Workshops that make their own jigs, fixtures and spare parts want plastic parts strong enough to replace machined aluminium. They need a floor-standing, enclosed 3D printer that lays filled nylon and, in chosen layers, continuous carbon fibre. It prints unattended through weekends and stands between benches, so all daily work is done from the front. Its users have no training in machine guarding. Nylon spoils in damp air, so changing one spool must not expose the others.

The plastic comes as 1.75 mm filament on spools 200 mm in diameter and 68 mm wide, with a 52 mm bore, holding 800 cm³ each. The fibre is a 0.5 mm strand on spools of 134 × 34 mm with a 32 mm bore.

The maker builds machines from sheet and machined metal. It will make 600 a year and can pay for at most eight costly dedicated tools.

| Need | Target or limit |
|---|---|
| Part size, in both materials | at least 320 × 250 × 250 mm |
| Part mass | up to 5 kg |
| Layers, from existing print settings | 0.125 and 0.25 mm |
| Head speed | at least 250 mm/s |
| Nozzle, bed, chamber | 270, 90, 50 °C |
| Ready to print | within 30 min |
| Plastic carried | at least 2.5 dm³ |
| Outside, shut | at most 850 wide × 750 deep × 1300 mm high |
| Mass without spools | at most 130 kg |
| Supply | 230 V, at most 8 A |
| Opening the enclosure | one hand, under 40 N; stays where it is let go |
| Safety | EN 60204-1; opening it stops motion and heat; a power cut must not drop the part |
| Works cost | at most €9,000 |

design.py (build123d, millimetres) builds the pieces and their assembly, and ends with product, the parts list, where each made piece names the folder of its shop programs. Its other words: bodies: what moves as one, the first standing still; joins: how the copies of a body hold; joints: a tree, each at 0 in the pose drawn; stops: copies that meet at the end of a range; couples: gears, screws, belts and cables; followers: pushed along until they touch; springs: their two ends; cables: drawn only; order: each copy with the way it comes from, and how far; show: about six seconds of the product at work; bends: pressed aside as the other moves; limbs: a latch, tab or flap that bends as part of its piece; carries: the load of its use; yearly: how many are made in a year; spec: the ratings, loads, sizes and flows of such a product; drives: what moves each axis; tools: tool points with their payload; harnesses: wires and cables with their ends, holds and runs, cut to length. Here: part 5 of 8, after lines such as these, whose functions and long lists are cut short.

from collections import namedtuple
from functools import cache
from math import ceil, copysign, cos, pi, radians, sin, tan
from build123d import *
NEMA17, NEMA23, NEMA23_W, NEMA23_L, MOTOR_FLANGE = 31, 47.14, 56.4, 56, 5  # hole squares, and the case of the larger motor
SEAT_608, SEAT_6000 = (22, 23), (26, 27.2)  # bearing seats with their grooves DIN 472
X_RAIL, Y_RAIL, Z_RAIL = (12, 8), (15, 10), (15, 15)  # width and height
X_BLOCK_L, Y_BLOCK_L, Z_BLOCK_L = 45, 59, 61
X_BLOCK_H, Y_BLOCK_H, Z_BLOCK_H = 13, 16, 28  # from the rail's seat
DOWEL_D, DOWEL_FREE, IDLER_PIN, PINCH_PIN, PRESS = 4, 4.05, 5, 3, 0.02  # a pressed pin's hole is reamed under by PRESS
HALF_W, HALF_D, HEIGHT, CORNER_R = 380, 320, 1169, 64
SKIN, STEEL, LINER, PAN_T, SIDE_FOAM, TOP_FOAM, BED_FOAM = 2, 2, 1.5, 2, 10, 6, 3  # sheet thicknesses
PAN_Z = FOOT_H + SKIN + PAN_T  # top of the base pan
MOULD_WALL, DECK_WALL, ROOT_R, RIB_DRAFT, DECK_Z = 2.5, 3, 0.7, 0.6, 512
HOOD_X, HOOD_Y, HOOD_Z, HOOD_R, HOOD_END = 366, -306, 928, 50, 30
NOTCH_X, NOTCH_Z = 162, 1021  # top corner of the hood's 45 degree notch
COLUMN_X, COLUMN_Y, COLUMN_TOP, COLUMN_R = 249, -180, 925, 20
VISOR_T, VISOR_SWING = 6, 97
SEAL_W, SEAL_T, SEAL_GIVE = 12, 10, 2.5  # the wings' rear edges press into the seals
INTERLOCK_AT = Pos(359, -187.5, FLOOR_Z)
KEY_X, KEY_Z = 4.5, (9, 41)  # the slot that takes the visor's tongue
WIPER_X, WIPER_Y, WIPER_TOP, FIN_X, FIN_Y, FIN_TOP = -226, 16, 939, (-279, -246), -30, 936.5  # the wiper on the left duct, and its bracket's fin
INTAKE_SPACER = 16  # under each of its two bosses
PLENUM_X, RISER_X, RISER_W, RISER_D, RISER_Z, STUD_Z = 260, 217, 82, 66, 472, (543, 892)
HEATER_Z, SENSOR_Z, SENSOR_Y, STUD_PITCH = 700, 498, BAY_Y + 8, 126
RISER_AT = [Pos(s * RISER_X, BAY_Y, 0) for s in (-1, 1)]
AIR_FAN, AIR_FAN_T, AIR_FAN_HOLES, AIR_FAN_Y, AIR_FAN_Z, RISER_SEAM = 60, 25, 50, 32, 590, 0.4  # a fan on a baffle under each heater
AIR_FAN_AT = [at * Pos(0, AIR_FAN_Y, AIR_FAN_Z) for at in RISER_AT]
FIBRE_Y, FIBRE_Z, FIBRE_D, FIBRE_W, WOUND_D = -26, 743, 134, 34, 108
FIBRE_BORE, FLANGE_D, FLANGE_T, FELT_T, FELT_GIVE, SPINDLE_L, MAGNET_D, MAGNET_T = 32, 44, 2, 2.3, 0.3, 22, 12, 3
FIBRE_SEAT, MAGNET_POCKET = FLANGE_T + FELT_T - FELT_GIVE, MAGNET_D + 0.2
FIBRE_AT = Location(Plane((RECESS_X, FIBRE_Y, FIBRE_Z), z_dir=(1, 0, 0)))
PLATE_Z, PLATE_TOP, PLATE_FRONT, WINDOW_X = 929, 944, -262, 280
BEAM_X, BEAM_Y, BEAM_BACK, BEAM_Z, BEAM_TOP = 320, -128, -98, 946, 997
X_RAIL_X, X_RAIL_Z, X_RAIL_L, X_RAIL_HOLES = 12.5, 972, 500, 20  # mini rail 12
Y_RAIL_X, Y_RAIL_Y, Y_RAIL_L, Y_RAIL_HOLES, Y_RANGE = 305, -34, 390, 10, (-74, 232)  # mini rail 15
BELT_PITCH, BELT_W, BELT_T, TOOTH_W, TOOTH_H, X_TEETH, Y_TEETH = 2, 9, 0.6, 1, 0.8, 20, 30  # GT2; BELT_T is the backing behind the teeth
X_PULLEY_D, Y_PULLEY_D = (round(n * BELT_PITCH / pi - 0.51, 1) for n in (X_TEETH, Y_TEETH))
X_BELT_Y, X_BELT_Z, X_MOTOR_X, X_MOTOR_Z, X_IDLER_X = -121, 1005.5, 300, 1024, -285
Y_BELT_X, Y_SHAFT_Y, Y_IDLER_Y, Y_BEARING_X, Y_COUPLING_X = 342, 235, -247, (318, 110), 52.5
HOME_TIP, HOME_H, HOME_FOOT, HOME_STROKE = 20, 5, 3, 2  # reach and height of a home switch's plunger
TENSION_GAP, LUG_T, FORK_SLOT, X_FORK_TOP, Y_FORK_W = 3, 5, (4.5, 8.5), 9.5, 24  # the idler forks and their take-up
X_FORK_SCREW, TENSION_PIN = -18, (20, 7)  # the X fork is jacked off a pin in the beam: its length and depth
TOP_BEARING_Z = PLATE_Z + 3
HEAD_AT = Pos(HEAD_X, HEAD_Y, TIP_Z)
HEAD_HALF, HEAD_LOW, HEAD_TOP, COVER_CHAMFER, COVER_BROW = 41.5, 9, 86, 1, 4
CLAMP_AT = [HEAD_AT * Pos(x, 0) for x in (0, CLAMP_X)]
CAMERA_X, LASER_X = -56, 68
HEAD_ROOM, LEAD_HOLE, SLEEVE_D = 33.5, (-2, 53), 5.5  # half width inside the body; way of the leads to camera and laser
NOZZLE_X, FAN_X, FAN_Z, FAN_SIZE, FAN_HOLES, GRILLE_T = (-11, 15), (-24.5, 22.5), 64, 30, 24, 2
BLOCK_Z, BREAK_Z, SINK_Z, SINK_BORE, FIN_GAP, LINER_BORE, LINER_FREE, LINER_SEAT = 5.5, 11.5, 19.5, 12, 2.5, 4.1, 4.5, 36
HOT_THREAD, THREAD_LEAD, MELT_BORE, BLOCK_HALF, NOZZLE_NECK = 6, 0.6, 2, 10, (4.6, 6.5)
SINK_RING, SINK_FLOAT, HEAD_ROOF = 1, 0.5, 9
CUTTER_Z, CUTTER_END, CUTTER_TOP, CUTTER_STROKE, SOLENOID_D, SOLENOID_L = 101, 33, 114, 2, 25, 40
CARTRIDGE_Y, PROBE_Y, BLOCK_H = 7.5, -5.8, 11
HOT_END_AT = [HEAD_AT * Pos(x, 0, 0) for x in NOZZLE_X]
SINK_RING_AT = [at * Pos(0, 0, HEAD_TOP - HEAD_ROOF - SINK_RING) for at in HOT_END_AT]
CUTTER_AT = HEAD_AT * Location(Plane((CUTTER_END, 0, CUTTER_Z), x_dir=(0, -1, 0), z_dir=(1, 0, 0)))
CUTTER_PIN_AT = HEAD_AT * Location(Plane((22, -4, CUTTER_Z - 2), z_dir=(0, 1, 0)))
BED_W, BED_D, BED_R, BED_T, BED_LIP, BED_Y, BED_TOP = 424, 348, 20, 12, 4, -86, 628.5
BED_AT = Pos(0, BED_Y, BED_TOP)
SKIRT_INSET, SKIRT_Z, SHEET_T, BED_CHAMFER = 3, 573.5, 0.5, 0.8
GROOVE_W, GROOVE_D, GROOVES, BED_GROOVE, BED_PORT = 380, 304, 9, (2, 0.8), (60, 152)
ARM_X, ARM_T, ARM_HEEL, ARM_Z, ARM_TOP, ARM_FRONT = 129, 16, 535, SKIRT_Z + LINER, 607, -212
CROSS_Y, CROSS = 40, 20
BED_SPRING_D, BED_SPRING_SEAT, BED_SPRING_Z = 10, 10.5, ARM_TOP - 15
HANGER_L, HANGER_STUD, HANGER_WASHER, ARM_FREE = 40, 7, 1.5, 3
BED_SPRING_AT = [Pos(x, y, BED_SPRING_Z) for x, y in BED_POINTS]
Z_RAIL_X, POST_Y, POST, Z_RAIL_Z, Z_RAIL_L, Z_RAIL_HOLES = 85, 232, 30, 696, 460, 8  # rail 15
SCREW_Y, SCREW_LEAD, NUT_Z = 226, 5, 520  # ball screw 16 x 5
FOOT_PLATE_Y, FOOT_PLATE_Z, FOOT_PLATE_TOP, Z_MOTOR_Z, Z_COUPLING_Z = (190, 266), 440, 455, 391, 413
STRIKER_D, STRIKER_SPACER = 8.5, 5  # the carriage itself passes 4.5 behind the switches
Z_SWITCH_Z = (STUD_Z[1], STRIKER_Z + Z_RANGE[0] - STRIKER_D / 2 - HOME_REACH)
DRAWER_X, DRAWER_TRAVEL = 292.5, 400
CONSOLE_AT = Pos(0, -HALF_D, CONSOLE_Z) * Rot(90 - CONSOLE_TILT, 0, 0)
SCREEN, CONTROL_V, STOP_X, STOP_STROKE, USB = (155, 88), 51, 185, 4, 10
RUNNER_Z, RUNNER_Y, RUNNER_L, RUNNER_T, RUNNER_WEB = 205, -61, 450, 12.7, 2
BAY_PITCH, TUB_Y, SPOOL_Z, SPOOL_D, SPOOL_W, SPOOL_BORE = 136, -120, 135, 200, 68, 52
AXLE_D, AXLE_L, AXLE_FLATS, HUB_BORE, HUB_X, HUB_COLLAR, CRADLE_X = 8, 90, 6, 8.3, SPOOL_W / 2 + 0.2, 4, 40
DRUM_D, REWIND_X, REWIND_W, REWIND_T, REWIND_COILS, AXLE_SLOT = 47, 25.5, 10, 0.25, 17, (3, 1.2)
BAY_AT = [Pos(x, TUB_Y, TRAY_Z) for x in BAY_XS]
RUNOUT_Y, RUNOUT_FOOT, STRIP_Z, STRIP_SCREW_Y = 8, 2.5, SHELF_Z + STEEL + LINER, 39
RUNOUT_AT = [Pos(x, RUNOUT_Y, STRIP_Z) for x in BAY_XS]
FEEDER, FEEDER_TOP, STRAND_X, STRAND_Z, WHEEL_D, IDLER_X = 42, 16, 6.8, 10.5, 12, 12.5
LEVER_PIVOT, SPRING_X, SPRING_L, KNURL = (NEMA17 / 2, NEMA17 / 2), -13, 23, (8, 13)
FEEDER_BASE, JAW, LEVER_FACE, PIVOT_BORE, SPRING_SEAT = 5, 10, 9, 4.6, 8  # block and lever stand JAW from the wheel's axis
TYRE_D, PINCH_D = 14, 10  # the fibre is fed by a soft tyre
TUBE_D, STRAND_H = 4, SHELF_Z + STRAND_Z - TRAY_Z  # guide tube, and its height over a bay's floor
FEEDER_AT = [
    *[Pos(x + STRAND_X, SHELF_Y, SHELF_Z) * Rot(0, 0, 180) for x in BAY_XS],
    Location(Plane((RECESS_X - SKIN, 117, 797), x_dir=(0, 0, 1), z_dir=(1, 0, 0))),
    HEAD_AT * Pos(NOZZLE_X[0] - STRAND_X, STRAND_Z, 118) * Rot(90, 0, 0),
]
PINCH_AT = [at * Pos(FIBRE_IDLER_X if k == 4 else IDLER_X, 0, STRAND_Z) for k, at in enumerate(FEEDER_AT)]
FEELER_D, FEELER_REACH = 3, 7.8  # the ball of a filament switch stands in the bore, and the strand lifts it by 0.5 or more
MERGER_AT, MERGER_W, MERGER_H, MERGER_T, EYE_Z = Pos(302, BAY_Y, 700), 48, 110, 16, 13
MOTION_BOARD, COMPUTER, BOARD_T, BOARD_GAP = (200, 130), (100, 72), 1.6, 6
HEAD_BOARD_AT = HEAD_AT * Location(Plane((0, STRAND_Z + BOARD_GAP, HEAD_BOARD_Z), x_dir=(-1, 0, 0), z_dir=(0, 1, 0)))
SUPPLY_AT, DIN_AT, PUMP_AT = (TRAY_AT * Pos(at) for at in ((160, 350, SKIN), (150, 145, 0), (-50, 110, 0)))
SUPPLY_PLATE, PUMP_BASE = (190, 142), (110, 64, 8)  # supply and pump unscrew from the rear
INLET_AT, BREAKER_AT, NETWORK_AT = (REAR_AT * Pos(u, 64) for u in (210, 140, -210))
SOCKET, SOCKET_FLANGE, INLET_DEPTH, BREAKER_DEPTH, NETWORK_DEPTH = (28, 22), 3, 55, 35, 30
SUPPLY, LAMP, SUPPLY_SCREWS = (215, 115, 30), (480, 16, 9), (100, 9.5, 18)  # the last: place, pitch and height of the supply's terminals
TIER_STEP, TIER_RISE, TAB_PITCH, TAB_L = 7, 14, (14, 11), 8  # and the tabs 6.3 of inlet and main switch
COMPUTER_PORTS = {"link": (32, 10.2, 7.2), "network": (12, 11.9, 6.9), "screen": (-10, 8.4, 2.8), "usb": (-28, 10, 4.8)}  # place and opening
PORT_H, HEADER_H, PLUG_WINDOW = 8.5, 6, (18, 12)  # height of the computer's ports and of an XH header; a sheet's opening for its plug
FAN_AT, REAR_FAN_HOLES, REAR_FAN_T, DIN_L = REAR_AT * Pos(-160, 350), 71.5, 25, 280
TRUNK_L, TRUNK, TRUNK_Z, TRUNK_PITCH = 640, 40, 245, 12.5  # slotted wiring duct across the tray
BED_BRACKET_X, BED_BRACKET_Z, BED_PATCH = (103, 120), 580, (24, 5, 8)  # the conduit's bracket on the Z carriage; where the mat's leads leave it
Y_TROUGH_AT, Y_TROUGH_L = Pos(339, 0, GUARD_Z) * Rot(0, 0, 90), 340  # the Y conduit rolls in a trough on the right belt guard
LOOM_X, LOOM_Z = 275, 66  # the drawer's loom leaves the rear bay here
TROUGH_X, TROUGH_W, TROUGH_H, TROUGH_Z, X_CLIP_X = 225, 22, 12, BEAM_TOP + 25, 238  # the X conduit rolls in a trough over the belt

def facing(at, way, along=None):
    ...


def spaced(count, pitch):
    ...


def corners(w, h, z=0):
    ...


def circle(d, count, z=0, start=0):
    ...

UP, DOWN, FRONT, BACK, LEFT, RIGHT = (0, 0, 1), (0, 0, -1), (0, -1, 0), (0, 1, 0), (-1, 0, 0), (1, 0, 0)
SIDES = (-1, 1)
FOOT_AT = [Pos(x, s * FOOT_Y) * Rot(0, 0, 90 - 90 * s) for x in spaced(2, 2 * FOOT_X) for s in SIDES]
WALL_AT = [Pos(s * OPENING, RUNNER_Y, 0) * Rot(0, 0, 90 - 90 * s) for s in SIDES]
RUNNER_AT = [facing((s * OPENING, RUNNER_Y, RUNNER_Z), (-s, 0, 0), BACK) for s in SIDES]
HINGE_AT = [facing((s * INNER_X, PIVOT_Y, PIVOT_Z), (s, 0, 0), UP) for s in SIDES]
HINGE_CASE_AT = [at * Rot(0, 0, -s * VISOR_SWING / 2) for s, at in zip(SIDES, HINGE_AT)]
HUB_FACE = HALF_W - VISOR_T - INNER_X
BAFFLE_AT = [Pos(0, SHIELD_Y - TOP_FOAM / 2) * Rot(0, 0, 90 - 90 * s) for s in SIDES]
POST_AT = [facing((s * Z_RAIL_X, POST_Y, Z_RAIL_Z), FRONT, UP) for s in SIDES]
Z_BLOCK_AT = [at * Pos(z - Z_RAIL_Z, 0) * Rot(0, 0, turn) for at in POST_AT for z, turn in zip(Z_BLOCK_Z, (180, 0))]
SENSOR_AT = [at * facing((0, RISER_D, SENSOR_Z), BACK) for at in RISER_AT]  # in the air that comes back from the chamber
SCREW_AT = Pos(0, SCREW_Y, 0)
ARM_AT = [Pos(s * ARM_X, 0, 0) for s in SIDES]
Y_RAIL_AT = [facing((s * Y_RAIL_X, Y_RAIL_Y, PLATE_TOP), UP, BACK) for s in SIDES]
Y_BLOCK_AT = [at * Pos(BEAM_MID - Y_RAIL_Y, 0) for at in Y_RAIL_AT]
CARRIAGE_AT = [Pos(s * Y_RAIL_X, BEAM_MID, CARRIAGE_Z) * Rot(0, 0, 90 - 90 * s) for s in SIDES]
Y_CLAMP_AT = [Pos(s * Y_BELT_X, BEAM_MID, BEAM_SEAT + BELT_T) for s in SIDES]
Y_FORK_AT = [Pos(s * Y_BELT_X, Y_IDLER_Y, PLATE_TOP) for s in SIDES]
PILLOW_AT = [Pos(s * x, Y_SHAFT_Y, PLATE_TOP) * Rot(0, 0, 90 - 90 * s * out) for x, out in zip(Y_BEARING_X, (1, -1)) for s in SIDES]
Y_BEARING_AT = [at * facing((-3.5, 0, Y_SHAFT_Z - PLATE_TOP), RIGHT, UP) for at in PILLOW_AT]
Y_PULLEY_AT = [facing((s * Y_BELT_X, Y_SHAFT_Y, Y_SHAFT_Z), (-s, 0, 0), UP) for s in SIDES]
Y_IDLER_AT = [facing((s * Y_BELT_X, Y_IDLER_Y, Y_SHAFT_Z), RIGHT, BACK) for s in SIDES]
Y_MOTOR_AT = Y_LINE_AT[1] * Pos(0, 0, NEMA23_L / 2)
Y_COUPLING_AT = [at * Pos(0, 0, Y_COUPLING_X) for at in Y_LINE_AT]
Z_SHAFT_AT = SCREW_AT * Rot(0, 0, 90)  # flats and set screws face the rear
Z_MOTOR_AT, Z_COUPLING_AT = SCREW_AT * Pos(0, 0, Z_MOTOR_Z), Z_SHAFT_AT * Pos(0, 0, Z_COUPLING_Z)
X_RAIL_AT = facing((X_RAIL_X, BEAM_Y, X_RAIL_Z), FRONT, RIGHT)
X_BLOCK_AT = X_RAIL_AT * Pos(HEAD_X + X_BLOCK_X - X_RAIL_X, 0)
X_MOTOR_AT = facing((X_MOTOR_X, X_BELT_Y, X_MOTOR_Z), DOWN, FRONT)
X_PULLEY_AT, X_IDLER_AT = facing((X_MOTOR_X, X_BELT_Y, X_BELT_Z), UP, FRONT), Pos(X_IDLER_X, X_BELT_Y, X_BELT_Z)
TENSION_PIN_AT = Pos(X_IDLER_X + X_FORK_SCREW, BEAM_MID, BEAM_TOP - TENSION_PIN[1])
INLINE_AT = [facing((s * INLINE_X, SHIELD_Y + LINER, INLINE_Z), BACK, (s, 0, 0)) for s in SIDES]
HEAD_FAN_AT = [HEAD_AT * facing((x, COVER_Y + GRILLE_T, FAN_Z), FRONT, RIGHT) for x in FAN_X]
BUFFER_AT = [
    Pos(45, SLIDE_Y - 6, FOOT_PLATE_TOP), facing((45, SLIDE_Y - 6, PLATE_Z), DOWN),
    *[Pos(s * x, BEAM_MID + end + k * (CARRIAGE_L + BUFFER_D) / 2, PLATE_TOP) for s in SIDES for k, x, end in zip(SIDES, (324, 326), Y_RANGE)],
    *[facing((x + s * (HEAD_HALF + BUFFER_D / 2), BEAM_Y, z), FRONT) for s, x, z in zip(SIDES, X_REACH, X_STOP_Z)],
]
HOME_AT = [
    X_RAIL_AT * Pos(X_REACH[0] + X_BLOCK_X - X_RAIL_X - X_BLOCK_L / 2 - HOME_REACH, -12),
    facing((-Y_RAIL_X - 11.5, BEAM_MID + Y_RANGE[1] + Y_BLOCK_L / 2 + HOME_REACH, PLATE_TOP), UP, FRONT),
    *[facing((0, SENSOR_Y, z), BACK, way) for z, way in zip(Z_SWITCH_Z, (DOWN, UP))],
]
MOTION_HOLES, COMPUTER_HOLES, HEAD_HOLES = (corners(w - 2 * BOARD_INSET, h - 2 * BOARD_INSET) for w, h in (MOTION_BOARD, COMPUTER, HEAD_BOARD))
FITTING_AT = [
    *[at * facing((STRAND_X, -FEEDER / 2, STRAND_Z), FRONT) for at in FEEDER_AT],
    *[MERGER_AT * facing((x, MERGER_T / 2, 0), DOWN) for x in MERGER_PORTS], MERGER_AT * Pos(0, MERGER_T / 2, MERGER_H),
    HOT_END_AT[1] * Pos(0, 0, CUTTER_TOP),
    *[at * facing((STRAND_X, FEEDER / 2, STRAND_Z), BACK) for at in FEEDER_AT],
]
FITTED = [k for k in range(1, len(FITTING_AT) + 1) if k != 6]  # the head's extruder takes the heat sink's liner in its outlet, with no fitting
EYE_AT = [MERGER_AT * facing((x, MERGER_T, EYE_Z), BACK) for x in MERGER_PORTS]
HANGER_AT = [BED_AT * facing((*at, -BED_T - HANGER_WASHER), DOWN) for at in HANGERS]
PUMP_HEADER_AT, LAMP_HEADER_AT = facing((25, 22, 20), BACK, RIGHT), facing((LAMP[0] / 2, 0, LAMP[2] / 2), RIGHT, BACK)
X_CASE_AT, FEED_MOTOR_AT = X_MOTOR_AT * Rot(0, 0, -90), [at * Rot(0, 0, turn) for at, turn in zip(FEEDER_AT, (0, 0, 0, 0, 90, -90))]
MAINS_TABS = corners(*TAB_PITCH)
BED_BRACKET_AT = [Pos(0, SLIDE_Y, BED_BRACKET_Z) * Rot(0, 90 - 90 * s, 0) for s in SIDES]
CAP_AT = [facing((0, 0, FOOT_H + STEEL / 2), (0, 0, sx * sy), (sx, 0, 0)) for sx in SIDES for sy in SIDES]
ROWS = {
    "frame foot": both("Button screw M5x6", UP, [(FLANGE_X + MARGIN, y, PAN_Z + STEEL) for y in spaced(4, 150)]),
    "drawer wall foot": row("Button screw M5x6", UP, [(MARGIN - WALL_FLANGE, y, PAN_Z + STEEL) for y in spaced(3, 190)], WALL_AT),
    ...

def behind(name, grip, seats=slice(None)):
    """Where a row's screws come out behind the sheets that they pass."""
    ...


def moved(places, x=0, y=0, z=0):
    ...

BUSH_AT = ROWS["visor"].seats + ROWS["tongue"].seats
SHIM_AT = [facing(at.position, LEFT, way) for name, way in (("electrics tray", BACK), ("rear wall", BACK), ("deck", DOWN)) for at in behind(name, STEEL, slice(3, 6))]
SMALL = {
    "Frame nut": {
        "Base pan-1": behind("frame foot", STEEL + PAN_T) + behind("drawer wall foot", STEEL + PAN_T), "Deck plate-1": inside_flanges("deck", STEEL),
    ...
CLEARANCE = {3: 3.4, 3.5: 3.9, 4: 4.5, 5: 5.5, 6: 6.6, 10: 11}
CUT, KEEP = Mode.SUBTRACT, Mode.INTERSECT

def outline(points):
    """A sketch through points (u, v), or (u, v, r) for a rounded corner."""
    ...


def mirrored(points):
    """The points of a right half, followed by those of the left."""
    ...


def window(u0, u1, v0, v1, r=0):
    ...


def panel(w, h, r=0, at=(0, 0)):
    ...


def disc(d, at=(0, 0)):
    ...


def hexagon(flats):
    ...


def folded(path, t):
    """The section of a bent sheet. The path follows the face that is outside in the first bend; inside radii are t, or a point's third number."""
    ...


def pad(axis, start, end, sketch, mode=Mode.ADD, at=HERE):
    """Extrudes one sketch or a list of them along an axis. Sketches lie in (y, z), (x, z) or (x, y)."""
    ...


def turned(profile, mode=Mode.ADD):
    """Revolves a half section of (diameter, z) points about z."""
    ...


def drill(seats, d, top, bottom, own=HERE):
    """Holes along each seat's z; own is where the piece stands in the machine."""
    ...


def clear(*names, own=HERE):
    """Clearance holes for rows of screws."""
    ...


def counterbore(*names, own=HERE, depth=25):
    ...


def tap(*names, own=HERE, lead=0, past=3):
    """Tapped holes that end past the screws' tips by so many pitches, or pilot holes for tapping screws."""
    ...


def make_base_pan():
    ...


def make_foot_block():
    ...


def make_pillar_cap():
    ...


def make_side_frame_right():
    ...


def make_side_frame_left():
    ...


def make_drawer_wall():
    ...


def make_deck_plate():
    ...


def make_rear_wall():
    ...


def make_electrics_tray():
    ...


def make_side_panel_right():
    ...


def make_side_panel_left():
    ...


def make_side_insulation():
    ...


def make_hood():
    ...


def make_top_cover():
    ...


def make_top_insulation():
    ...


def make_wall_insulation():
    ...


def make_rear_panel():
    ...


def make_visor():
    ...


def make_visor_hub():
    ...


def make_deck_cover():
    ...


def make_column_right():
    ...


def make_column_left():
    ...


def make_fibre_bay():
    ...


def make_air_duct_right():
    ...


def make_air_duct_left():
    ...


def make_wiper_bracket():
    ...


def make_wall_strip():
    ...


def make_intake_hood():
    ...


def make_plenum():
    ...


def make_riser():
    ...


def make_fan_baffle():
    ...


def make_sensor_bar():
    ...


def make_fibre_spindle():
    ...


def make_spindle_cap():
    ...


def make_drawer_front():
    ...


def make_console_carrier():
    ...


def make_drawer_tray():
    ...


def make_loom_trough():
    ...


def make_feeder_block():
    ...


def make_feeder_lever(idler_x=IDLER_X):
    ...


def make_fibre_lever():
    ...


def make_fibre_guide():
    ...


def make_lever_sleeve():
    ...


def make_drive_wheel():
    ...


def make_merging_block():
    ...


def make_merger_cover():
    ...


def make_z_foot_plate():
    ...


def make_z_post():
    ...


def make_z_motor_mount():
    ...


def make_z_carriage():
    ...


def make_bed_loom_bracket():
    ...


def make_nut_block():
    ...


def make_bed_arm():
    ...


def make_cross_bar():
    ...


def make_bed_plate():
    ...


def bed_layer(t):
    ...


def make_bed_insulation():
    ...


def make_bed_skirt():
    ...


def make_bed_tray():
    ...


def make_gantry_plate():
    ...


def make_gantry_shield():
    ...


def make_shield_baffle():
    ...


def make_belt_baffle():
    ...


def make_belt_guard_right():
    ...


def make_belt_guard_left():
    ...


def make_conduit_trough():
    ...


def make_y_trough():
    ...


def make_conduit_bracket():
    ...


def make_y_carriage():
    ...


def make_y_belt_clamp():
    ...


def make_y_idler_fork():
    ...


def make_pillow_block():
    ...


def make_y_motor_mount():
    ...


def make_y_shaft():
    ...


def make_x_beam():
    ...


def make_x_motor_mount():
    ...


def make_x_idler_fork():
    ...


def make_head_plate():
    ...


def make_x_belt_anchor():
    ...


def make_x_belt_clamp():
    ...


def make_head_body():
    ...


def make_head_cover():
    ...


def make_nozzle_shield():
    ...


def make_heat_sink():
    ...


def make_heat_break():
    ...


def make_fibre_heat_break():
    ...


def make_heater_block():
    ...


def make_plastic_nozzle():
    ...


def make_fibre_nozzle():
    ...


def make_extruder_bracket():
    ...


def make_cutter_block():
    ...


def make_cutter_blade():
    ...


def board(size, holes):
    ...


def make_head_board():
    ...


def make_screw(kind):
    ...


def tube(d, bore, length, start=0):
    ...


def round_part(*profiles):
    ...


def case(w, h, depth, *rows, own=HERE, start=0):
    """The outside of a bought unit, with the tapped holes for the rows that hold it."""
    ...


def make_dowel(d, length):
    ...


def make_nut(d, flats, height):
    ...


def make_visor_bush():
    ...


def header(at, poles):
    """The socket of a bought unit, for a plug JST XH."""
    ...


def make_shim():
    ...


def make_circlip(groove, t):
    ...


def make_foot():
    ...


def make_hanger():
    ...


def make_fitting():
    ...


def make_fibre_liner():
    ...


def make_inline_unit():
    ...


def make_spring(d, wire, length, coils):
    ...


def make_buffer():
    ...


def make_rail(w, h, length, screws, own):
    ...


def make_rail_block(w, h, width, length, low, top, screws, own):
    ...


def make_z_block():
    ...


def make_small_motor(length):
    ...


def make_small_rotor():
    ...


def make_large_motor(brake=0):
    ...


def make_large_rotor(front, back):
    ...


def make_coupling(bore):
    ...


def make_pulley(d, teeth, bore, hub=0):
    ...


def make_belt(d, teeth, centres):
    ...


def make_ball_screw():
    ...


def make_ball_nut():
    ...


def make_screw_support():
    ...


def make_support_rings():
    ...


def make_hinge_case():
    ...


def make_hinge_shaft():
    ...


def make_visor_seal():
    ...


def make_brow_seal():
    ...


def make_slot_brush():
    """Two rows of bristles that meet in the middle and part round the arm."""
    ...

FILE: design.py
def make_runner_outer():
    half = RUNNER_L / 2
    with BuildPart() as p:
        pad("x", -half, half, window(-22.5, 22.5, 0, 9.5, 2))
        pad("x", -half, half - 3, [window(-13, 13, RUNNER_WEB, 9.5), window(-14.5, 14.5, 4.5, 7)], CUT)
        pad("x", half - 13 - DRAWER_TRAVEL, half - 3, window(-18, 18, 4.5, 7), CUT)
        clear("runner", own=RUNNER_AT[1])
    return p.part


def make_runner_inner():
    half = RUNNER_L / 2
    with BuildPart() as p:
        pad("x", -half, half - 3, [window(-12.9, 12.9, 4.55, RUNNER_T), window(-14.4, 14.4, 4.55, 6.95)])
        pad("x", half - 13, half - 3, window(-17.9, 17.9, 4.55, 6.95))
        pad("x", -half, half, window(-11, 11, 0, RUNNER_T - RUNNER_WEB), CUT)
        clear("tray", own=RUNNER_AT[1])
    return p.part


def make_spool():
    half = [(SPOOL_BORE, SPOOL_W / 2), (SPOOL_D, SPOOL_W / 2), (SPOOL_D, SPOOL_W / 2 - 3), (SPOOL_D - 16, SPOOL_W / 2 - 3)]
    return round_part(half + [(d, -z) for d, z in reversed(half)])


def make_rewind_spring():
    pitch = ((DRUM_D - AXLE_D) / 2 - REWIND_T) / REWIND_COILS

    def side(r):
        """Half circles about two centres, from the axle out to the drum."""
        return [Edge.make_circle(r + k * pitch / 2, Plane((k % 2 * pitch / 2, 0, 0)), 180 * (k % 2), 180 * (k % 2 + 1)) for k in range(2 * REWIND_COILS + 1)]

    ends = [Edge.make_line((x, 0), (x + REWIND_T, 0)) for x in (AXLE_D / 2, -DRUM_D / 2)]
    with BuildPart() as p:
        pad("z", -REWIND_W / 2, REWIND_W / 2, Face(Wire([*side(AXLE_D / 2), *side(AXLE_D / 2 + REWIND_T), *ends])))
        pad("z", -REWIND_W / 2, REWIND_W / 2, window(AXLE_D / 2 - 0.8, AXLE_D / 2 + REWIND_T, -REWIND_T, 0))  # this hook springs into the axle's slot
    return p.part

def make_fibre_spool():
    return round_part([(FIBRE_BORE, 0), (FIBRE_D, 0, 1), (FIBRE_D, 3, 1), (WOUND_D, 3), (WOUND_D, FIBRE_W - 3), (FIBRE_D, FIBRE_W - 3, 1),
                       (FIBRE_D, FIBRE_W, 1), (42, FIBRE_W), (42, SPINDLE_L - FIBRE_SEAT), (FIBRE_BORE, SPINDLE_L - FIBRE_SEAT)])


def make_screen():
    with BuildPart() as p:
        pad("z", -MOULD_WALL, 0, panel(*SCREEN, 2))
        pad("z", -MOULD_WALL - 7, -MOULD_WALL, panel(SCREEN[0] + 10, SCREEN[1] + 5, 1))
    return p.part


def make_usb_port():
    with BuildPart() as p:
        pad("z", -15, 0, panel(USB, USB, 1))
        pad("z", 0, 0.6, panel(USB + 1.5, USB + 1.5, 1.5))
        pad("z", -7, 0.6, panel(8.4, 2.8, 1.3), CUT)
        pad("z", -12, -2, [panel(5, 3, at=(0, s * USB / 2)) for s in SIDES], CUT)
        pad("x", -2, 2, [outline([(s * (USB / 2 + y), z) for y, z in ((0, -12), (0.7, -MOULD_WALL), (-0.2, -MOULD_WALL), (-0.9, -12))]) for s in SIDES])  # snap arms
    return p.part


def make_stop_collar():
    return round_part([(14.1, -14), (22, -14), (22, 0), (42, 0), (42, 1.5), (26, 3), (26, 5), (14.1, 5), (14.1, -4), (18.1, -4), (18.1, -11), (14.1, -11)])


def make_stop_button():
    with BuildPart() as p:
        turned([(0, -10), (14, -10), (14, -7), (18, -7), (18, -4), (14, -4), (14, 9), (30, 9), (30, 17, 3), (21, 17), (18, 15.5), (0, 15.5)])
        pad("z", 9, 17, [disc(2.4, at) for at in circle(31, 24, start=7.5)], CUT)  # grip flutes
    return p.part


def make_stop_contacts():
    with BuildPart() as p:
        pad("z", -45, -MOULD_WALL, panel(30, 40, 3))
        pad("z", -16, 0, disc(22), CUT)
    return p.part


def make_fan(size, depth, holes, d):
    with BuildPart() as p:
        pad("z", -depth, 0, panel(size, size, 2.5))
        pad("z", -depth, 0, [disc(size - 2), *[disc(d, at) for at in corners(holes, holes)]], CUT)
        pad("z", -depth, -0.5, disc(size / 2))
        pad("z", -depth, 1.2 - depth, [Rot(0, 0, turn) * panel(size, size / 20) for turn in (45, -45)])  # struts
        for k in range(7):
            pad("x", size / 5, 0.44 * size, Pos(0, -0.45 * depth) * Rot(0, 0, 40) * panel(0.24 * size, size / 50), at=Rot(0, 0, 360 * k / 7))
    return p.part


def make_camera():
    with BuildPart() as p:
        pad("y", -22, 8, outline([(-HEAD_HALF, 5), (-HEAD_HALF, 56), (-49, 56), (-51, 51), (CAMERA_X, 51), (CAMERA_X, 5, 2)]))
        pad("z", 5, 6, disc(8, (-49, -7)), CUT)
        counterbore("camera", own=HEAD_AT)
    return p.part


def make_laser():
    with BuildPart() as p:
        pad("z", 18, 64, window(HEAD_HALF, LASER_X, -25, 13, 1))
        pad("y", -20, 13, outline([(HEAD_HALF, 9), (46, 9), (50, 13), (50, HEAD_TOP), (HEAD_HALF, HEAD_TOP)]))
        pad("x", 50, 51.5, [disc(4, (y, 15.5)) for y in (-12, 6)])  # aiming screws
        pad("z", 18, 19, panel(10, 24, 2, (59, -6)), CUT)
        drill(ROWS["heat sink"].seats, CLEARANCE[4], HEAD_HALF, 0, HEAD_AT)  # key hole in its mounting plate
        counterbore("laser", own=HEAD_AT)
    return p.part


def make_solenoid():
    return round_part([(6.1, -7), (10, -7), (10, 0), (SOLENOID_D, 0), (SOLENOID_D, SOLENOID_L), (0, SOLENOID_L), (0, 20), (12.1, 20),
                       (12.1, 14 - CUTTER_STROKE), (6.1, 14 - CUTTER_STROKE)])


def make_plunger():
    return round_part([(3, -3), (6, -3), (6, 14), (12, 14), (12, 20), (0, 20), (0, 4), (3, 4)])


def make_home_switch():
    with BuildPart() as p:
        pad("y", -3.25, 3.25, outline([(-8, 0), (16, 0), (16, 7.5), (7.5, 7.5), (7.5, HOME_FOOT), (-8, HOME_FOOT)]))
        pad("x", 11.5 - HOME_STROKE, 14.5, disc(3.6, (0, HOME_H)), CUT)
        pad("x", 14.5, 16, disc(2.6, (0, HOME_H)), CUT)
        clear("home", own=HOME_AT[0])
    return p.part


def make_home_plunger():
    return round_part([(0, 11.5), (3.5, 11.5), (3.5, 14.5), (2.5, 14.5), (2.5, HOME_TIP, 0.5), (0, HOME_TIP)])


def make_interlock():
    with BuildPart() as p:
        pad("z", 0, 5, window(-8, 4, -6.5, 7, 1))
        pad("z", 5, 45, window(KEY_X - 10, KEY_X + 10, -6.5, 7, 2.5))
        pad("z", KEY_Z[0] - 2, 45, panel(4, 14, at=(KEY_X, -6.5)), CUT)
        tap("interlock", own=INTERLOCK_AT)
    return p.part


def make_interlock_tongue():
    wing = HALF_W - VISOR_T - INTERLOCK_AT.position.X
    with BuildPart() as p:
        pad("z", *KEY_Z, folded([(wing, -30), (wing, -8), (KEY_X + 1, -8), (KEY_X + 1, 0)], STEEL))
        clear("tongue", own=INTERLOCK_AT)
    return p.part


def make_wiper_pad():
    height = WIPER_TOP - COLUMN_TOP - LINER  # its fins reach 1 over the nozzles' tips
    with BuildPart() as p:
        pad("y", -12, 12, outline(mirrored([(7.5, 0), (10, height)])))
        pad("z", height - 5, height, [panel(20, 2.5, at=(0, y)) for y in spaced(5, 4)], CUT)
    return p.part


def make_panel_socket(depth, opening, tabs=()):
    with BuildPart() as p:
        pad("z", -depth, 0, panel(*SOCKET, 2))
        pad("z", 0, SOCKET_FLANGE, panel(50, 27, 5))
        pad("z", -14, SOCKET_FLANGE, opening, CUT)
        for at in tabs:
            pad("z", -depth - TAB_L, -depth, panel(6.3, 0.8, at=at))
        clear("inlet", own=INLET_AT)
    return p.part


def make_mains_inlet():
    with BuildPart() as p:
        add(make_panel_socket(INLET_DEPTH, outline(mirrored([(12.1, -8.1, 3), (12.1, 3), (7, 8.1)])), MAINS_TABS[:3]))  # IEC 60320 C14
        pad("z", -14, -2, [panel(2, 4, at=(x, -2)) for x in spaced(2, 14)])
        pad("z", -14, 1, panel(2, 4, at=(0, 2)))
    return p.part


def make_network_socket():
    opening = outline(mirrored([(2, -6.4), (2, -5.1), (3.1, -5.1), (3.1, -3.4), (5.95, -3.4), (5.95, 3.4)]))  # RJ45, at both ends
    with BuildPart() as p:
        add(make_panel_socket(NETWORK_DEPTH, opening))
        pad("z", -NETWORK_DEPTH, 14 - NETWORK_DEPTH, opening, CUT)
    return p.part


def make_lamp():
    with BuildPart() as p:
        add(case(*LAMP))
        header(LAMP_HEADER_AT, 2)
    return p.part


def make_bed_heater():
    w, depth, h = BED_PATCH
    with BuildPart() as p:
        add(bed_layer(1.5))
        pad("z", -h, 0, Pos(0, BED_D / 2 - 9) * window(-w / 2, w / 2, 0, depth))  # this patch grips the leads
    return p.part


def make_breaker():
    with BuildPart() as p:
        add(make_panel_socket(BREAKER_DEPTH, panel(23, 16), MAINS_TABS))
        pad("y", -7.5, 7.5, outline([(-11, -14), (11, -14), (11, 8), (0, 5), (-11, 5)]))
    return p.part


def make_computer():
    with BuildPart() as p:
        add(board(COMPUTER, COMPUTER_HOLES))
        pad("z", BOARD_T, 6, panel(52, 30))
        pad("z", 6, 18, [panel(2, 30, at=(x, 0)) for x in spaced(9, 6.25)])
        pad("z", BOARD_T, 15, [panel(w + 3, 16, at=(x, COMPUTER[1] / 2 - 8)) for x, w, _ in COMPUTER_PORTS.values()])
        pad("y", COMPUTER[1] / 2 - 14, COMPUTER[1] / 2, [panel(w, h, at=(x, PORT_H)) for x, w, h in COMPUTER_PORTS.values()], CUT)
    return p.part


def make_supply():
    place, pitch, floor = SUPPLY_SCREWS
    with BuildPart() as p:
        add(case(*SUPPLY, "supply", own=SUPPLY_AT))
        pad("z", floor, 30, [panel(16, 8, at=(place, y)) for y in spaced(9, pitch)], CUT)  # terminals
        pad("z", 27, 30, [panel(4, 80, at=(x - 8, 0)) for x in spaced(16, 10)], CUT)  # vents
    return p.part


def make_pump():
    with BuildPart() as p:
        add(case(*PUMP_BASE))
        clear("pump", own=PUMP_AT)
        pad("z", 8, 62, window(8, 46, -22, 22, 5))
        pad("z", 62, 75, disc(44, (27, 0)))  # diaphragm head
        pad("x", -48, 8, disc(38, (0, 32)))  # motor
        pad("y", 22, 40, disc(18, (27, 50)))  # filter
        pad("y", 26, 40, disc(TUBE_D, (27, 50)), CUT)  # push-in 4
        header(PUMP_HEADER_AT, 4)  # sensor and vent valve
    return p.part


def make_chamber_heater():
    with BuildPart() as p:
        add(case(72, 90, 60, "chamber heater", own=HEATER_AT[1]))
        pad("y", -45, 45, [panel(5, 48, at=(x, 33)) for x in spaced(10, 6.5)], CUT)  # between the fins
    return p.part


def make_chamber_sensor():
    with BuildPart() as p:
        turned([(0, -36), (3, -36, 1), (3, -6), (4, -6), (4, 0), (5, 0), (5, 10), (0, 10)])
        pad("z", 0, 4, hexagon(7))
    return p.part


def make_filament_sensor():
    return round_part([(0, -FEELER_REACH), (FEELER_D, -FEELER_REACH, 1.4), (FEELER_D, -4), (5, -4), (5, 0), (8, 0), (8, 3), (5, 3), (5, 18), (0, 18)])


def make_runout_sensor():
    with BuildPart() as p:
        pad("z", 0, RUNOUT_FOOT, panel(30, 8, 2))
        pad("y", -4, 4, outline(mirrored([(7.5, 0), (7.5, 12), (4, 12), (4, 3)])))
        clear("run-out", own=RUNOUT_AT[0])
    return p.part


def make_trunk():
    with BuildPart() as p:
        pad("x", -TRUNK_L / 2, TRUNK_L / 2, panel(TRUNK, TRUNK, at=(0, TRUNK / 2)))
        pad("x", -TRUNK_L / 2, TRUNK_L / 2, panel(TRUNK - 3, TRUNK - 3, at=(0, TRUNK / 2)), CUT)
        pad("y", -TRUNK / 2, TRUNK / 2, [window(x - 4, x + 4, 7, TRUNK - 3) for x in spaced(int(TRUNK_L / TRUNK_PITCH), TRUNK_PITCH)], CUT)
        pad("y", -TRUNK / 2, 0, window(-LOOM_X - TRUNK_PITCH, TRUNK_PITCH - LOOM_X, 7, TRUNK - 3), CUT)  # two fingers are broken out for the drawer's loom
    return p.part


def make_din_rail():
    with BuildPart() as p:
        pad("x", -DIN_L / 2, DIN_L / 2, outline(mirrored([(13.5, 0), (13.5, 6.5), (17.5, 6.5), (17.5, 7.5), (12.5, 7.5), (12.5, 1)])))  # DIN rail 35 x 7.5
        clear("din rail", own=DIN_AT)
    return p.part


def wire_entry(unit, pole, tier, side=1):
    """The mouth of a rail unit's terminal; poles count from the machine's left, and side 1 is the top."""
    return spaced(unit.poles, -unit.w / unit.poles)[pole], side * (unit.h / 2 - tier * TIER_STEP), 0.7 * unit.depth - (unit.tiers - tier - 0.5) * TIER_RISE


def make_din_unit(unit):
    mouths = [wire_entry(unit, 0, tier)[1:] for tier in range(unit.tiers)]
    stairs = [(y - back, z + TIER_RISE / 2) for y, z in mouths for back in (0, TIER_STEP)]
    poles = spaced(unit.poles, unit.w / unit.poles)
    with BuildPart() as p:
        pad("x", -unit.w / 2, unit.w / 2, outline(mirrored([(17.5, 7.5), (17.5, 6.5), (16.9, 6.5), (17.6, 4.5), (unit.h / 2, 4.5), *stairs, (stairs[-1][0], unit.depth)])))
        for y, z in mouths:
            for s in SIDES:
                pad("y", s * (y - 6), s * y, [disc(3.2, (x, z)) for x in poles], CUT)
                pad("z", z + 4, z + TIER_RISE / 2, [disc(4, (x, s * (y - TIER_STEP / 2))) for x in poles], CUT)  # terminal screws
    return p.part


def put(part, *places):
    return [at * part for at in places]


def screws(kind):
    return put(make_screw(kind), *[seat for r in ROWS.values() if r.kind == kind for seat in r.seats])


def all_of(piece):
    return [at for places in SMALL[piece].values() for at in places]


SPOOL_AT = [at * facing((0, 0, SPOOL_Z), RIGHT, BACK) for at in BAY_AT]
STOP_AT = CONSOLE_AT * Pos(STOP_X, CONTROL_V)
HEATER_AT = [at * facing((0, RISER_D - LINER, HEATER_Z), FRONT, RIGHT) for at in RISER_AT]
SUPPORT_AT = SCREW_AT * Pos(0, 0, FOOT_PLATE_TOP)
PORT_AT = BED_AT * facing((*BED_PORT, -BED_T), DOWN)
LAMP_AT = facing((0, HOOD_Y + SKIN, NOTCH_Z + 25), BACK, RIGHT)
TERMINALS_AT, SAFETY_AT, *RELAY_AT = (DIN_AT * Pos(x, 0) for x in (99, -32, -58, -82, -106))
CONTACTOR_AT = [DIN_AT * Pos(x, 0) for x in (49, 3)]

if __name__ == "__main__":
    assembly = Compound(children=[
        make_base_pan(),  # Base pan-1
        make_side_frame_left(),  # Side frame left-1
        make_side_frame_right(),  # Side frame right-1
        *put(make_drawer_wall(), *WALL_AT),  # Drawer wall
        make_deck_plate(),  # Deck plate-1
        make_rear_wall(),  # Rear wall-1
        make_electrics_tray(),  # Electrics tray-1
        *put(make_shim(), *SHIM_AT),  # Frame shim
        *put(make_foot(), *FOOT_AT),  # Foot
        *put(make_foot_block(), *moved(FOOT_AT, z=PAN_Z)),  # Foot block
        *put(make_nut(10, 16, 5), *moved(FOOT_AT, z=PAN_Z - PAN_T - 5)),  # Foot nut
        make_side_panel_left(),  # Side panel left-1
        make_side_panel_right(),  # Side panel right-1
        make_hood(),  # Hood-1
        *put(make_side_insulation(), *[Pos(s * (HALF_W - SKIN - SIDE_FOAM / 2), 0) for s in SIDES]),  # Side insulation
        *put(make_pillar_cap(), *CAP_AT),  # Pillar cap
        make_top_cover(),  # Top cover-1
        make_top_insulation(),  # Top insulation-1
        make_rear_panel(),  # Rear panel-1
        make_deck_cover(),  # Deck cover-1
        make_visor(),  # Visor-1
        *put(make_visor_hub(), *moved(HINGE_AT, z=HUB_FACE)),  # Visor hub
        *put(make_visor_bush(), *BUSH_AT),  # Visor bush
        *put(make_hinge_case(), *HINGE_CASE_AT),  # Hinge case
        *put(make_hinge_shaft(), *HINGE_AT),  # Hinge shaft
        *put(make_visor_seal(), *[Pos(s * (HOOD_X + SEAL_W / 2), 0) for s in SIDES]),  # Visor seal
        make_brow_seal(),  # Brow seal-1
        INTERLOCK_AT * make_interlock(),  # Interlock switch-1
        INTERLOCK_AT * make_interlock_tongue(),  # Interlock magnet-1
        LAMP_AT * make_lamp(),  # Chamber lamp-1
        make_column_left(),  # Column left-1
        make_column_right(),  # Column right-1
        make_fibre_bay(),  # Fibre bay-1
        make_air_duct_left(),  # Air duct left-1
        make_air_duct_right(),  # Air duct right-1
        make_wiper_bracket(),  # Wiper bracket-1
        Pos(WIPER_X, WIPER_Y, COLUMN_TOP + LINER) * make_wiper_pad(),  # Wiper brush-1
        make_wall_strip(),  # Wall strip-1
        make_wall_insulation(),  # Wall insulation-1
        *put(make_slot_brush(), *ARM_AT),  # Slot brush
        make_intake_hood(),  # Intake hood-1
        *put(tube(8, 4.3, INTAKE_SPACER), *behind("intake", DECK_WALL)),  # Intake spacer
        make_plenum(),  # Plenum-1
        *put(make_riser(), *RISER_AT),  # Riser
        *put(make_chamber_heater(), *HEATER_AT),  # Chamber heater
        *put(make_fan_baffle(), *AIR_FAN_AT),  # Fan baffle
        *put(make_fan(AIR_FAN, AIR_FAN_T, AIR_FAN_HOLES, 3.7), *[at * Rot(180, 0, 0) for at in AIR_FAN_AT]),  # Chamber fan
        *put(make_sensor_bar(), *[Pos(0, 0, z - Z_SWITCH_Z[0]) for z in Z_SWITCH_Z]),  # Sensor bar
        *put(make_chamber_sensor(), *SENSOR_AT),  # Chamber sensor
        FIBRE_AT * make_fibre_spindle(),  # Fibre spindle-1
        FIBRE_AT * Pos(0, 0, FLANGE_T) * tube(FLANGE_D, FIBRE_BORE, FELT_T),  # Drag washer-1
        FIBRE_AT * Pos(0, 0, FIBRE_SEAT) * make_fibre_spool(),  # Fibre spool-1
        FIBRE_AT * Pos(0, 0, SPINDLE_L - 2 * MAGNET_T) * tube(MAGNET_D, 0, MAGNET_T),  # Spindle magnet-1
        FIBRE_AT * Pos(0, 0, SPINDLE_L) * make_spindle_cap(),  # Spindle cap-1
        make_z_foot_plate(),  # Z foot plate-1
        *put(make_z_post(), *POST_AT),  # Z post
        *put(make_rail(*Z_RAIL, Z_RAIL_L, "z rail", POST_AT[1]), *POST_AT),  # Z rail
        *put(make_z_block(), *Z_BLOCK_AT),  # Z block
        make_z_carriage(),  # Z carriage-1
        *put(make_bed_loom_bracket(), *BED_BRACKET_AT),  # Bed loom bracket
        *put(tube(8, 5.3, STRIKER_SPACER), *behind("striker", 0)),  # Striker spacer
        SCREW_AT * Pos(0, 0, NUT_Z) * make_nut_block(),  # Nut block-1
        SCREW_AT * Pos(0, 0, NUT_Z) * make_ball_nut(),  # Ball nut-1
        Z_SHAFT_AT * make_ball_screw(),  # Ball screw-1
        SUPPORT_AT * make_screw_support(),  # Screw support-1
        SUPPORT_AT * make_support_rings(),  # Support rings-1
        SUPPORT_AT * Pos(0, 0, -25) * make_nut(12, 19, 8),  # Screw lock nut-1
        SCREW_AT * Pos(0, 0, TOP_BEARING_Z) * tube(26, 15.2, 8),  # Top bearing outer-1
        SCREW_AT * Pos(0, 0, TOP_BEARING_Z) * tube(15.1, 10, 8),  # Top bearing inner-1
        SCREW_AT * Pos(0, 0, TOP_BEARING_Z - 1.2) * make_circlip(SEAT_6000[1], 1.2),  # Top circlip-1
        Z_MOTOR_AT * make_z_motor_mount(),  # Z motor mount-1
        Z_MOTOR_AT * make_large_motor(brake=40),  # Z motor-1
        Z_SHAFT_AT * Pos(0, 0, Z_MOTOR_Z) * make_large_rotor(21, 45),  # Z motor shaft-1
        Z_COUPLING_AT * make_coupling(10),  # Z coupling-1
        *put(make_bed_arm(), *ARM_AT),  # Bed arm
        Pos(0, CROSS_Y, ARM_TOP) * make_cross_bar(),  # Cross bar-1
        *put(tube(BED_SPRING_D, 5, BED_TOP - BED_T - BED_SPRING_Z), *BED_SPRING_AT),  # Bed spring
        BED_AT * make_bed_plate(),  # Bed plate-1
        BED_AT * Pos(0, 0, -BED_T) * make_bed_heater(),  # Bed heater-1
        BED_AT * Pos(0, 0, -BED_T - 1.5) * make_bed_insulation(),  # Bed insulation-1
        PORT_AT * make_fitting(),  # Vacuum fitting-1
        *put(tube(10, 5.3, HANGER_WASHER, -HANGER_WASHER), *HANGER_AT),  # Hanger washer
        *put(make_hanger(), *HANGER_AT),  # Skirt hanger
        BED_AT * make_bed_skirt(),  # Bed skirt-1
        Pos(0, BED_Y, SKIRT_Z) * make_bed_tray(),  # Bed tray-1
        BED_AT * case(GROOVE_W + 20, GROOVE_D + 20, SHEET_T),  # Build sheet-1
        make_gantry_plate(),  # Gantry plate-1
        make_gantry_shield(),  # Gantry shield-1
        *put(make_shield_baffle(), *BAFFLE_AT),  # Shield baffle
        *put(make_belt_baffle(), *BAFFLE_AT),  # Belt baffle
        make_belt_guard_left(),  # Belt guard left-1
        make_belt_guard_right(),  # Belt guard right-1
        make_conduit_trough(),  # Conduit trough-1
        Y_TROUGH_AT * make_y_trough(),  # Y trough-1
        INLINE_AT[0] * make_inline_unit(),  # Fibre sensor-1
        INLINE_AT[1] * make_inline_unit(),  # Filament buffer-1
        *put(tube(6, 3.2, TROUGH_Z - BEAM_TOP), *behind("trough", LINER)),  # Trough spacer
        make_conduit_bracket(),  # Conduit bracket-1
        *put(make_rail(*Y_RAIL, Y_RAIL_L, "y rail", Y_RAIL_AT[1]), *Y_RAIL_AT),  # Y rail
        *put(make_rail_block(*Y_RAIL, 32, Y_BLOCK_L, 4, Y_BLOCK_H, "y block", Y_BLOCK_AT[1]), *Y_BLOCK_AT),  # Y block
        *put(make_y_carriage(), *CARRIAGE_AT),  # Y carriage
        *put(make_y_belt_clamp(), *Y_CLAMP_AT),  # Y belt clamp
        *put(make_y_idler_fork(), *Y_FORK_AT),  # Y idler fork
        *put(make_pulley(Y_PULLEY_D, Y_TEETH, IDLER_PIN + 0.05), *Y_IDLER_AT),  # Y idler
        *put(make_dowel(IDLER_PIN, Y_FORK_W), *moved(Y_IDLER_AT, z=-Y_FORK_W / 2)),  # Y idler pin
        *put(make_belt(Y_PULLEY_D, Y_TEETH, Y_SHAFT_Y - Y_IDLER_Y), *Y_IDLER_AT),  # Y belt
        *put(make_pulley(Y_PULLEY_D, Y_TEETH, 8, 20), *Y_PULLEY_AT),  # Y pulley
        *put(make_pillow_block(), *PILLOW_AT),  # Pillow block
        *put(tube(22, 12.6, 7), *Y_BEARING_AT),  # Y bearing outer
        *put(tube(12.5, 8, 7), *Y_BEARING_AT),  # Y bearing inner
        *put(make_circlip(SEAT_608[1], 1), *moved(Y_BEARING_AT, z=7)),  # Y circlip
        *put(make_y_shaft(), *moved(Y_COUPLING_AT, z=0.5)),  # Y shaft
        *put(make_coupling(8), *Y_COUPLING_AT),  # Y coupling

        Pos(NEMA23_L / 2, Y_SHAFT_Y, PLATE_TOP) * make_y_motor_mount(),  # Y motor mount-1
        Y_MOTOR_AT * make_large_motor(),  # Y motor-1
        Y_MOTOR_AT * make_large_rotor(24, NEMA23_L + 24),  # Y motor shaft-1
        Pos(0, BEAM_Y, BEAM_Z) * make_x_beam(),  # X beam-1
        X_RAIL_AT * make_rail(*X_RAIL, X_RAIL_L, "x rail", X_RAIL_AT),  # X rail-1
        X_BLOCK_AT * make_rail_block(*X_RAIL, 27, X_BLOCK_L, 3, X_BLOCK_H, "x block", X_BLOCK_AT),  # X block-1
        Pos(X_MOTOR_X, X_BELT_Y, X_MOTOR_Z) * make_x_motor_mount(),  # X motor mount-1
        X_CASE_AT * make_small_motor(40),  # X motor-1
        X_MOTOR_AT * make_small_rotor(),  # X motor shaft-1
        X_PULLEY_AT * make_pulley(X_PULLEY_D, X_TEETH, 5, 16),  # X pulley-1
        X_IDLER_AT * make_x_idler_fork(),  # X idler fork-1
        X_IDLER_AT * make_pulley(X_PULLEY_D, X_TEETH, IDLER_PIN + 0.05),  # X idler-1
        Pos(X_IDLER_X, X_BELT_Y, BEAM_TOP) * make_dowel(IDLER_PIN, 18),  # X idler pin-1
        TENSION_PIN_AT * make_dowel(DOWEL_D, TENSION_PIN[0]),  # Tension pin-1
        X_IDLER_AT * make_belt(X_PULLEY_D, X_TEETH, X_MOTOR_X - X_IDLER_X),  # X belt-1
        *put(make_buffer(), *BUFFER_AT),  # End stop
        *put(make_home_switch(), *HOME_AT),  # Home switch
        *put(make_home_plunger(), *[at * facing((0, 0, HOME_H), RIGHT) for at in HOME_AT]),  # Home plunger
        HEAD_AT * make_head_plate(),  # Head plate-1
        *put(make_x_belt_anchor(), *CLAMP_AT),  # X belt anchor
        *put(make_x_belt_clamp(), *CLAMP_AT),  # X belt clamp
        HEAD_AT * make_head_body(),  # Head body-1
        HEAD_AT * make_head_cover(),  # Head cover-1
        HEAD_AT * make_nozzle_shield(),  # Nozzle shield-1
        *put(make_fan(FAN_SIZE, 10, FAN_HOLES, 3.3), *HEAD_FAN_AT),  # Head fan
        *put(make_heat_sink(), *moved(HOT_END_AT, z=SINK_Z)),  # Heat sink
        SINK_RING_AT[0] * tube(16, SINK_BORE + 0.1, SINK_RING),  # Seat ring-1
        SINK_RING_AT[1] * tube(16, SINK_BORE + 0.2, SINK_RING),  # Wave washer-1
        HOT_END_AT[0] * Pos(0, 0, BREAK_Z) * make_heat_break(),  # Heat break-1
        HOT_END_AT[1] * Pos(0, 0, BREAK_Z) * make_fibre_heat_break(),  # Fibre heat break-1
        HOT_END_AT[1] * make_fibre_liner(),  # Fibre liner-1
        *put(make_heater_block(), *moved(HOT_END_AT, z=BLOCK_Z)),  # Heater block
        *put(tube(6, 0, 20), *[at * facing((-BLOCK_HALF, CARTRIDGE_Y, BLOCK_Z + BLOCK_H / 2), RIGHT) for at in HOT_END_AT]),  # Heater cartridge
        *put(tube(3, 0, 15), *[at * facing((-BLOCK_HALF, PROBE_Y, BLOCK_Z + BLOCK_H / 2), RIGHT) for at in HOT_END_AT]),  # Nozzle sensor
        HOT_END_AT[0] * make_plastic_nozzle(),  # Plastic nozzle-1
        HOT_END_AT[1] * make_fibre_nozzle(),  # Fibre nozzle-1
        HEAD_AT * make_camera(),  # Camera-1
        HEAD_AT * make_laser(),  # Laser micrometer-1
        *put(tube(SLEEVE_D, 3.5, HEAD_HALF - HEAD_ROOM), *[HEAD_AT * facing((s * HEAD_ROOM, *LEAD_HOLE), (s, 0, 0)) for s in SIDES]),  # Lead sleeve
        HEAD_AT * make_extruder_bracket(),  # Extruder bracket-1
        HEAD_AT * make_cutter_block(),  # Cutter block-1
        CUTTER_AT * make_cutter_blade(),  # Cutter blade-1
        CUTTER_PIN_AT * tube(2, 1.2, 12),  # Cutter pin-1
        CUTTER_AT * make_solenoid(),  # Solenoid-1
        CUTTER_AT * make_plunger(),  # Solenoid plunger-1
        HEAD_BOARD_AT * make_head_board(),  # Head board-1
        *put(make_small_motor(40), *FEED_MOTOR_AT[:4]),  # Bay motor
        *put(make_small_rotor(), *FEEDER_AT[:4]),  # Bay motor shaft
        FEED_MOTOR_AT[4] * make_small_motor(25),  # Feed motor-1
        FEEDER_AT[4] * make_small_rotor(),  # Feed motor shaft-1
        FEED_MOTOR_AT[5] * make_small_motor(40),  # Extruder motor-1
        FEEDER_AT[5] * make_small_rotor(),  # Extruder motor shaft-1
        *put(make_feeder_block(), *FEEDER_AT),  # Feeder block
        *put(make_feeder_lever(), *FEEDER_AT[:4], FEEDER_AT[5]),  # Feeder lever
        FEEDER_AT[4] * make_fibre_lever(),  # Fibre lever-1
        FEEDER_AT[4] * facing((STRAND_X, 0, STRAND_Z), FRONT) * make_fibre_guide(),  # Fibre guide-1
        *put(make_lever_sleeve(), *moved(FEEDER_AT, *LEVER_PIVOT, FEEDER_BASE)),  # Lever sleeve
        *put(make_drive_wheel(), *FEEDER_AT),  # Drive wheel
        *put(tube(PINCH_D, PINCH_PIN, 4), *moved(PINCH_AT, z=-2)),  # Pinch bearing
        *put(make_dowel(PINCH_PIN, 10), *moved(PINCH_AT, z=-5)),  # Pinch pin
        *put(make_spring(7.5, 1.1, SPRING_L, 10), *[at * facing((SPRING_X, -SPRING_L / 2, STRAND_Z), BACK) for at in FEEDER_AT]),  # Feeder spring
        *put(make_fitting(), *[FITTING_AT[k - 1] for k in FITTED]),  # Tube fitting
        MERGER_AT * make_merging_block(),  # Merging block-1
        MERGER_AT * make_merger_cover(),  # Merger cover-1
        *put(make_filament_sensor(), *EYE_AT),  # Filament sensor
        FEEDER_AT[4] * tube(TYRE_D, WHEEL_D, KNURL[1] - KNURL[0], KNURL[0]),  # Fibre tyre-1
        *put(make_runner_outer(), *RUNNER_AT),  # Runner outer
        *put(make_runner_inner(), *RUNNER_AT),  # Runner inner
        make_loom_trough(),  # Loom trough-1
        make_drawer_tray(),  # Drawer tray-1
        make_drawer_front(),  # Drawer front-1
        make_console_carrier(),  # Console carrier-1
